Builders of vacuum equipment need a short, flexible connector that bolts up at each end, to join a pump to a chamber. It must stay tight while the ports move with heat, vibrate or sit slightly out of line. One fitter holds it in place while bolting it up, so mass matters.

Both ports are ISO-F DN160: eight holes for M10 bolts on a 200 mm circle. The centring ring's lip is 152.7 to 153 mm in diameter and needs a recess 4.5 mm deep. Its web holds the faces 3.9 mm apart, and its O-ring has a 5.3 mm cord. Rings, seals and bolts come with the installation. The port mounts carry the thrust, stop the travel and prevent twisting.

The maker is a small vacuum-fittings shop working in lots of 30 to 50. It may use its existing DN160 tooling, but this product can't pay for new dedicated tools.

| Need | Target or limit |
|---|---|
| Volume | 400 a year |
| Factory cost | €350 at most |
| Length between sealing faces, at rest | 225 mm at most |
| Mass, without seals and bolts | 4.5 kg at most |
| Movement, one kind at a time | 25 mm shorter, 12 mm longer, 8° of bend, 3 mm of offset |
| Life under vacuum | 40,000 full axial strokes |
| Bolt holes of the two ports out of register | up to 4° either way |
| Molecular flow of air at 20 °C | 800 l/s or more |
| Pressure | 10⁻⁷ mbar to 0.4 bar above atmosphere |
| Helium leak | under 5 × 10⁻⁹ mbar·l/s |
| Temperature, including bake-out | 0 to 130 °C |
| Axial pull on the port mounts | 3,000 N at most |

The designer's answer:

## What the vacuum and the gas ask for

The gas sets the bore. A 130 mm bore over 204 mm passes 12.1 × 13³ / 20.4 = 1,300 l/s as a long tube. With the loss at its entrance, that falls to about 700 l/s, which is too little. A 148 mm clear bore gives 1,920 l/s as a tube and about 980 l/s with the entrance.

The vacuum sets the axial load. Folds from 150 to 176 mm in diameter have a mean diameter of 163 mm, so the atmosphere draws the ports together with π/4 × 163² × 0.101 = 2,110 N. The mounts can carry that, so I leave out tie rods, which would also hinder bending.

## What flexes

| Option | Verdict |
|---|---|
| Moulded rubber bellows | Gives off too much gas at 10⁻⁷ mbar, more so at 130 °C |
| Bellows welded from separate discs | Very flexible, but 16 folds need 32 discs and 31 seams between them: too costly, with many places to leak |
| Bellows formed from one tube | One lengthwise seam and two end welds; the shop has the dies. **Chosen** |

## Sixteen folds of thin metal

The bellows is one 0.2 mm ply of 316L, with 16 folds at a 10 mm pitch. At 30 mm of compression each fold closes by 30 / 16 = 1.9 mm, against a root flat of 3.8 mm, so neighbouring crests stay apart.

Two estimates, both to be tested, bracket the ply:

- **Travel:** bending stress is 380 to 420 MPa at 30 mm. It rises with thickness, so a 0.4 mm ply would see over 600 MPa even at 25 mm. The formed metal yields at about 450 MPa.
- **Vacuum:** stress in the walls is 120 to 150 MPa. It rises with the inverse square of thickness, so a 0.1 mm ply would see 480 MPa or more.

Twelve folds would move a third further each, and take the bending alone to 420 MPa or more at 25 mm.

Bend and offset use the same travel. A 10° bend moves the mean diameter by 81.5 × 0.175 = 14.2 mm at each side. A 4 mm offset over the 156 mm of folds counts as 3 × 163 × 4 / 156 = 12.5 mm. Both stay within the 15 mm of extension.

## Joining a 0.2 mm ply to a thick flange

The shop's dies end on a crest, and leave crests and roots flat for about 4 mm. I therefore form an extra half fold at each end and turn it away. What remains is a straight cuff 3.8 mm long.

If this cuff were only welded at its end, it would flex at the weld at an estimated 190 MPa on every stroke. Instead it is clamped between a lip in the flange and a collar inside. Both are 3.4 mm long, of which 2.9 mm is straight and the rest a rounded lead-in. The collar is 0.08 mm tight on the diameter. With seat and collar each within 0.015 mm and the strip within 0.01 mm, at least 0.03 mm remains, and 0.01 mm at 130 °C, where the 304 seat outgrows the 316L collar.

The ends of lip, ply and collar lie flush, 20.1 mm behind the sealing face. One laser weld, 0.8 mm deep, fuses all three from the vacuum side. A groove in the bore leaves the lip an open weld face 1 mm wide; without it, the flange would have no edge beside the ply to melt.

## Flanges light enough to hold up

| Option | Verdict |
|---|---|
| Full ISO-F plate, 225 × 16 mm, eight holes | Over 2.5 kg each: the pair alone breaks the mass limit |
| 220 × 12 mm plate with the same 13.5 mm hub, four openings | Adds about 0.3 kg to each flange, for 4.6 kg in all |
| 220 × 10 mm plate with hub, four openings | 4.0 kg in all. **Chosen** |

Four bolts use every second hole of the port. The hub, 160 mm in diameter and 13.5 mm long, reaches back to the short cuff, leaves room for a spanner in front of the folds, and stiffens the thin plate.

The bellows must not be twisted to find its bolts. A loose bolting ring would solve that with more pieces. Slots in one flange do it with none: their end centres are 10° apart, which gives 5° each way. The other flange keeps round 11 mm holes.

The recess is 153.2 mm in diameter and 4.5 mm deep, so the centring ring has 0.2 to 0.5 mm of play. The O-ring is squeezed by 5.3 − 3.9 = 1.4 mm, or 26%.

## Making 400 a year without new tools

| Piece | Count | Material | Process | What it asks of the shape |
|---|---|---|---|---|
| Bellows | 1 | 316L | Strip rolled and seam welded, hydroformed in existing dies; ends sized and trimmed | One even wall; cuffs within 0.06 mm |
| Slotted flange | 1 | 304 | Ring plasma-cut from 25 mm plate, turned on both sides, slots milled | Sealing face and recess turned last, in one chucking |
| Drilled flange | 1 | 304 | The same, drilled | A stock drill size |
| Weld collar | 2 | 316L | Turned and parted from tube in one chucking | Outside within 0.015 mm; rounded lead-in |

Forged flanges would need tools that 400 sets a year can't repay. Only plate, tube and strip are bought.

## Assembly from the two ends

1. Leak check the bellows, then degrease and passivate all pieces.
2. Push the drilled flange onto one cuff, in a jig that sets the ends flush.
3. Chill a collar in dry ice, which shrinks it by about 0.2 mm. Set it through the flange's mouth and let it warm.
4. Fit the slotted flange and second collar likewise. The jig aligns slots with holes.
5. Weld both ends under argon, through the mouths.
6. Wash, dry, test with helium and cap.

## Verdict against the brief

| Target | Verdict |
|---|---|
| 400 a year | Open until the shop confirms that its existing DN160 tooling can also size the cuffs and hold the ends flush for welding |
| Cost | Not shown: to be costed against €350 before release; existing dies, plate-cut flanges and only two ring welds serve it |
| Length | Met: 204 mm of 225 mm |
| Mass | Met: 4.0 kg of 4.5 kg |
| Movement | Calculated room for 30 mm shorter, 15 mm longer, 10° and 4 mm, against 25 mm, 12 mm, 8° and 3 mm; the first stroke's set is still to be measured |
| Vibration | Not shown: the folds' natural frequency must be worked out against the pump's speed, to be asked of the buyer |
| Life | To be tested; rated at 50,000 strokes |
| Register | Met: 5° each way, for 4° |
| Flow | Met by calculation: about 980 l/s, for 800 l/s |
| Pressure | To be tested, with proof at full vacuum and at 1 bar over; rated to 0.5 bar over |
| Leak | To be tested on every piece |
| Temperature | Not shown: at 130 °C 304 yields at about 150 MPa, under the 160 MPa estimated beside a slot at 10 N m; the seals are separate |
| Pull | Met by calculation: 2,110 N plus 15 mm × about 12 N/mm = 2,290 N of 3,000 N |

These weak spots remain:

- **Bolt torque.** The light flanges take only 6 to 10 N m, with lock washers. At 10 N m I estimate 160 MPa beside a slot; 20 N m would double that and dish the flange for good. Bake-out needs a lower limit, nearer the 96 MPa of 6 N m, and the flanges need it marked on them; neither is in the model yet.
- **Standard.** The flange fits the port and centring ring, but isn't a full eight-hole ISO-F flange.
- **First stroke.** At 30 mm under vacuum the two stresses add up to between 500 and 570 MPa, so the folds may take a slight set. At 25 mm the sum is 440 to 500 MPa, so they may take a smaller one there too. This stays open: the set must be measured, hot as well, and if it uses up the spare travel, the bellows needs more folds.
- **Squirm.** Inner pressure can bow the folds sideways. The estimated allowance is 0.34π × 12 / 160 = 0.08 MPa, or 0.8 bar. That covers the rating, but the proof at 1 bar exceeds it and draws on the safety factor within it. That factor is about 2.25, so the folds should bow only near 1.8 bar.
- **No stops.** The port mounts must limit the travel and prevent twist.
- **Slit under each collar.** About 2 mm of tight joint stays open to the vacuum. It shuts nothing in, but must be dried well.

design.py (build123d, millimetres) builds the pieces and their assembly, and ends with product, the parts list, where each made piece names the folder of its shop programs. Its other words: bodies: what moves as one, the first standing still; joins: how the copies of a body hold; joints: a tree, each at 0 in the pose drawn; holds_by: the pair that keeps a setting, or hand, or load; flexible: thin and springy; springs: their two ends; order: each copy with the way it comes from, and how far; show: about six seconds of the product at work; stands: false if it is held, hung or bolted down; mounted: what a wall, door or bench holds; flexes: a piece that bends as the hinge; part_of: the larger machine; yearly: how many are made in a year; spec: the ratings, loads, sizes and flows of such a product; turn: leaves its place by turning; tolerances: datums, sizes and fits that matter, by piece.

FILE: design.py
"""Formed vacuum bellows, DN160, between a slotted and a drilled bolting flange."""

from build123d import *


# Flanges: a light plate pattern that takes every second bolt of an ISO 1609 ISO-F DN160 port
FLANGE_D = 220
FLANGE_T = 10
RIM_CHAMFER = 0.8
BORE_CHAMFER = 0.5
EDGE_BREAK = 0.3
RECESS_D = 153.2  # takes the lip of the ISO 1609 DN160 centring ring, 152.7 to 153
RECESS_DEPTH = 4.5  # ISO 1609 depth, for that lip
BOLT_CIRCLE = 200
BOLT_HOLE = 11  # clears M10
BOLTS = 4
FIRST_BOLT = 45  # degrees
SLOT_SWEEP = 10  # degrees between the centres of a slot's ends

# Bellows: one hydroformed ply, trimmed in its end roots, which stay as straight cuffs
BORE = 150
CREST_D = 176
FOLDS = 16  # whole convolutions; the dies leave crests and roots flat for 4 mm
PITCH = 10
PLY = 0.2
TRIM = 3.1  # the half fold that is formed beyond each cuff and turned away
CUFF_L = 3.8  # all of a root's flat
COMPRESSION = 30  # rated travel
EXTENSION = 15
BEND = 10  # degrees each way
LENGTH = 204  # face to face

# End joints: a collar clamps each cuff into the lip of a flange's hub, so that the weld on their ends doesn't flex
HUB_D = 160  # reaches to the short cuff, and stiffens the flange against its bolts
HUB_L = 13.5
HUB_FILLET = 1.5
HUB_CHAMFER = 3  # keeps the hub clear of the first fold
LIP_T = 1  # width of the lip's weld face, and of the collar's
LIP_R = 0.5  # lead-in on lip and collar, where the ply leaves them
RELIEF_W = 4  # groove in the bore that frees the lip's weld face
COLLAR_TIGHT = 0.08  # interference on the diameter
FIT_TOL = 0.015  # each way on seat and collar, so that the loosest pair still clamps
CUFF_TOL = 0.06  # each way on the sized cuff, so that it enters its seat and takes the chilled collar

FLANGE_L = FLANGE_T + HUB_L
SEAT_D = BORE + 2 * PLY
RELIEF_D = SEAT_D + 2 * LIP_T
COLLAR_D = BORE + COLLAR_TIGHT
COLLAR_BORE = BORE - 2 * LIP_T
FORMED_L = (FOLDS + 1) * PITCH
WELD_DEPTH = (LENGTH - FORMED_L) / 2 + TRIM
LAP = FLANGE_L - WELD_DEPTH


def flange_ring():
    """The turned ring of both flanges, with its sealing face on z = 0 and its hub below."""
    with BuildPart() as ring:
        with BuildSketch(Plane.XZ) as section:
            mouth, rim, back_rim = (RECESS_D / 2, 0), (FLANGE_D / 2, 0), (FLANGE_D / 2, -FLANGE_T)
            hub_root, hub_end, lip = (HUB_D / 2, -FLANGE_T), (HUB_D / 2, -FLANGE_L), (SEAT_D / 2, -FLANGE_L)
            Polygon(mouth, rim, back_rim, hub_root, hub_end, lip, (SEAT_D / 2, -RECESS_DEPTH),
                    (RECESS_D / 2, -RECESS_DEPTH), align=None)
            for corner, size in (mouth, BORE_CHAMFER), (rim, RIM_CHAMFER), (back_rim, RIM_CHAMFER), (hub_end, HUB_CHAMFER):
                chamfer(section.vertices().sort_by_distance(corner)[0], size)
            for corner, radius in (hub_root, HUB_FILLET), (lip, LIP_R):
                fillet(section.vertices().sort_by_distance(corner)[0], radius)
            with Locations((0, -WELD_DEPTH)):
                Rectangle(RELIEF_D, RELIEF_W, align=(Align.CENTER, Align.MIN), mode=Mode.SUBTRACT)
        revolve(axis=Axis.Z)
    return ring.part


def make_slotted_flange():
    path = CenterArc((0, 0), BOLT_CIRCLE / 2, -SLOT_SWEEP / 2, SLOT_SWEEP)
    with BuildPart() as flange:
        add(flange_ring())
        with BuildSketch():
            with PolarLocations(0, BOLTS, FIRST_BOLT):
                SlotArc(path, BOLT_HOLE)
        extrude(amount=-FLANGE_T, mode=Mode.SUBTRACT)
        chamfer(flange.edges(Select.LAST).filter_by(GeomType.CIRCLE), EDGE_BREAK)
    return flange.part


def make_drilled_flange():
    with BuildPart() as flange:
        add(flange_ring())
        with PolarLocations(BOLT_CIRCLE / 2, BOLTS, FIRST_BOLT):
            Hole(BOLT_HOLE / 2)
        chamfer(flange.edges(Select.LAST).filter_by(GeomType.CIRCLE), EDGE_BREAK)
    return flange.part


def make_weld_collar():
    """Weld face on z = 0, lead-in on top."""
    with BuildPart() as collar:
        with BuildSketch():
            Circle(COLLAR_D / 2)
            Circle(COLLAR_BORE / 2, mode=Mode.SUBTRACT)
        extrude(amount=LAP)
        fillet(collar.edges().group_by(Axis.Z)[-1].sort_by(SortBy.RADIUS)[-1], LIP_R)
    return collar.part


def make_bellows():
    with BuildPart() as bellows:
        # The envelope of the one ply as formed: FOLDS convolutions, and the trim stock round each hub
        with BuildSketch():
            Circle(CREST_D / 2)
            Circle(BORE / 2, mode=Mode.SUBTRACT)
        extrude(amount=FORMED_L)
        with BuildSketch(Plane.XY, Plane.XY.offset(FORMED_L - TRIM - CUFF_L)):  # room for the hubs
            Circle(HUB_D / 2 + HUB_FILLET)
        extrude(amount=TRIM + CUFF_L, mode=Mode.SUBTRACT)
        with BuildSketch(Plane.XY.offset(TRIM), Plane.XY.offset(FORMED_L - TRIM - CUFF_L)):  # cuffs
            Circle(SEAT_D / 2)
            Circle(BORE / 2, mode=Mode.SUBTRACT)
        extrude(amount=CUFF_L)
    return bellows.part


def on_axis(y):
    return [0, y, FLANGE_D / 2]


def held_to(tolerance, diameter, z):
    return {"features": [{"at": [diameter / 2, 0, z], "size": [-tolerance, tolerance]}]}


product = {
    "name": "Flanged vacuum bellows DN160",
    "yearly": 400,
    "part_of": "vacuum line",
    "stands": False,
    "mounted": ["Drilled flange-1"],  # the slotted flange is bolted on too, to the port that moves
    "pieces": {
        "Slotted flange": {"folder": "slotted_flange", "material": "stainless steel 304", "finish": "stainless"},
        "Drilled flange": {"folder": "drilled_flange", "material": "stainless steel 304", "finish": "stainless"},
        "Weld collar": {"folder": "weld_collar", "material": "stainless steel 316L", "finish": "stainless"},
        "Bellows": {"folder": "bellows", "material": "stainless steel 316L", "finish": "stainless", "flexible": True},
    },
    # The bellows belongs to neither body alone: each end goes with its own flange
    "bodies": {"rear": ["Drilled flange-1", "Weld collar-1", "Bellows-1"], "front": ["Slotted flange-1", "Weld collar-2"]},
    "joins": [
        # Each collar goes in chilled, and presses the cuff into the lip with no gap as it warms
        ["Weld collar-1", "Bellows-1", "press"],
        ["Weld collar-2", "Bellows-1", "press"],
        # A jig holds the ends of lip, cuff and collar flush; one laser edge weld, 0.8 deep, fuses all three from the vacuum side
        ["Drilled flange-1", "Bellows-1", "weld"],
        ["Drilled flange-1", "Weld collar-1", "weld"],
        ["Slotted flange-1", "Bellows-1", "weld"],
        ["Slotted flange-1", "Weld collar-2", "weld"],
    ],
    "tolerances": {
        "Slotted flange": held_to(FIT_TOL, SEAT_D, LAP / 2 - FLANGE_L),
        "Drilled flange": held_to(FIT_TOL, SEAT_D, LAP / 2 - FLANGE_L),
        "Weld collar": held_to(FIT_TOL, COLLAR_D, LAP / 2),
        "Bellows": held_to(CUFF_TOL, BORE, TRIM + LAP / 2),
    },
    # The folds alone guide and return the front flange. There is no stop: the ports move it and end its travel.
    # Each range holds alone; it bends alike in every plane, and also shifts 4 mm to any side
    "joints": [{"name": "flex", "type": "turn-slide", "on": "rear", "moves": "front", "at": on_axis(LENGTH / 2),
                "axis": [0, 1, 0], "about": [0, 0, 1], "range": {"slide": [-EXTENSION, COMPRESSION], "turn": [-BEND, BEND]},
                "flexes": "Bellows-1", "holds_by": "load"}],
    "springs": [{"copy": "Bellows-1", "from": ["rear", on_axis(LENGTH - WELD_DEPTH)], "to": ["front", on_axis(WELD_DEPTH)]}],
    "order": [
        {"put": ["Bellows-1"]},
        {"put": ["Drilled flange-1"], "from": [0, 1, 0], "travel": 30},
        {"put": ["Weld collar-1"], "from": [0, 1, 0], "travel": 40},
        {"put": ["Slotted flange-1"], "from": [0, -1, 0], "travel": 30},
        {"put": ["Weld collar-2"], "from": [0, -1, 0], "travel": 40},
    ],
    "show": [
        {"move": {"flex.slide": COMPRESSION}, "seconds": 1.2},
        {"move": {"flex.slide": -EXTENSION}, "seconds": 1.4},
        {"move": {"flex.slide": 0}, "seconds": 0.6},
        {"move": {"flex.turn": BEND}, "seconds": 0.8},
        {"move": {"flex.turn": -BEND}, "seconds": 1.4},
        {"move": {"flex.turn": 0}, "seconds": 0.8},
    ],
    "spec": {
        "size": [FLANGE_D, LENGTH, FLANGE_D],
        "grams": 4000,  # with the bellows as formed
        "bolt_newton_metres": [6, 10],  # on a centring ring, with lock washers; 20 would dish these light flanges for good
        # Recess, bolt circle and bolt size are ISO-F; the flange is 220 x 10 with four bolts, not 225 x 16 with eight
        "mates": [["Slotted flange-1", "ISO-F160 flange", on_axis(0), [0, -1, 0]],
                  ["Drilled flange-1", "ISO-F160 flange", on_axis(LENGTH), [0, 1, 0]]],
        "vacuum": ["Slotted flange-1", "Weld collar-2", "Bellows-1", "Weld collar-1", "Drilled flange-1"],
        "mbar": 1e-8,
        "bar": 0.5,
        "bake_c": 150,
        "strokes": 50000,  # over the whole travel, under vacuum; the first may leave a slight set
        "range_c": [-20, 150],
        "loads": [{"in": "Bellows-1", "bar": 1}, {"in": "Bellows-1", "bar": -1}],  # proof at twice the rating; full vacuum
        "flows": [{"of": "air", "bar": 0.5, "in": on_axis(RECESS_DEPTH), "out": on_axis(LENGTH - RECESS_DEPTH), "bore": COLLAR_BORE}],
    },
}

if __name__ == "__main__":
    collar = make_weld_collar()
    assembly = Compound(children=[
        Location(on_axis(LENGTH), (-90, 0, 0)) * make_drilled_flange(),  # Drilled flange-1
        Location(on_axis(LENGTH - WELD_DEPTH), (90, 0, 0)) * collar,  # Weld collar-1
        Location(on_axis((LENGTH + FORMED_L) / 2), (90, 0, 0)) * make_bellows(),  # Bellows-1
        Location(on_axis(WELD_DEPTH), (-90, 0, 0)) * collar,  # Weld collar-2
        Location(on_axis(0), (90, 0, 0)) * make_slotted_flange(),  # Slotted flange-1
    ])
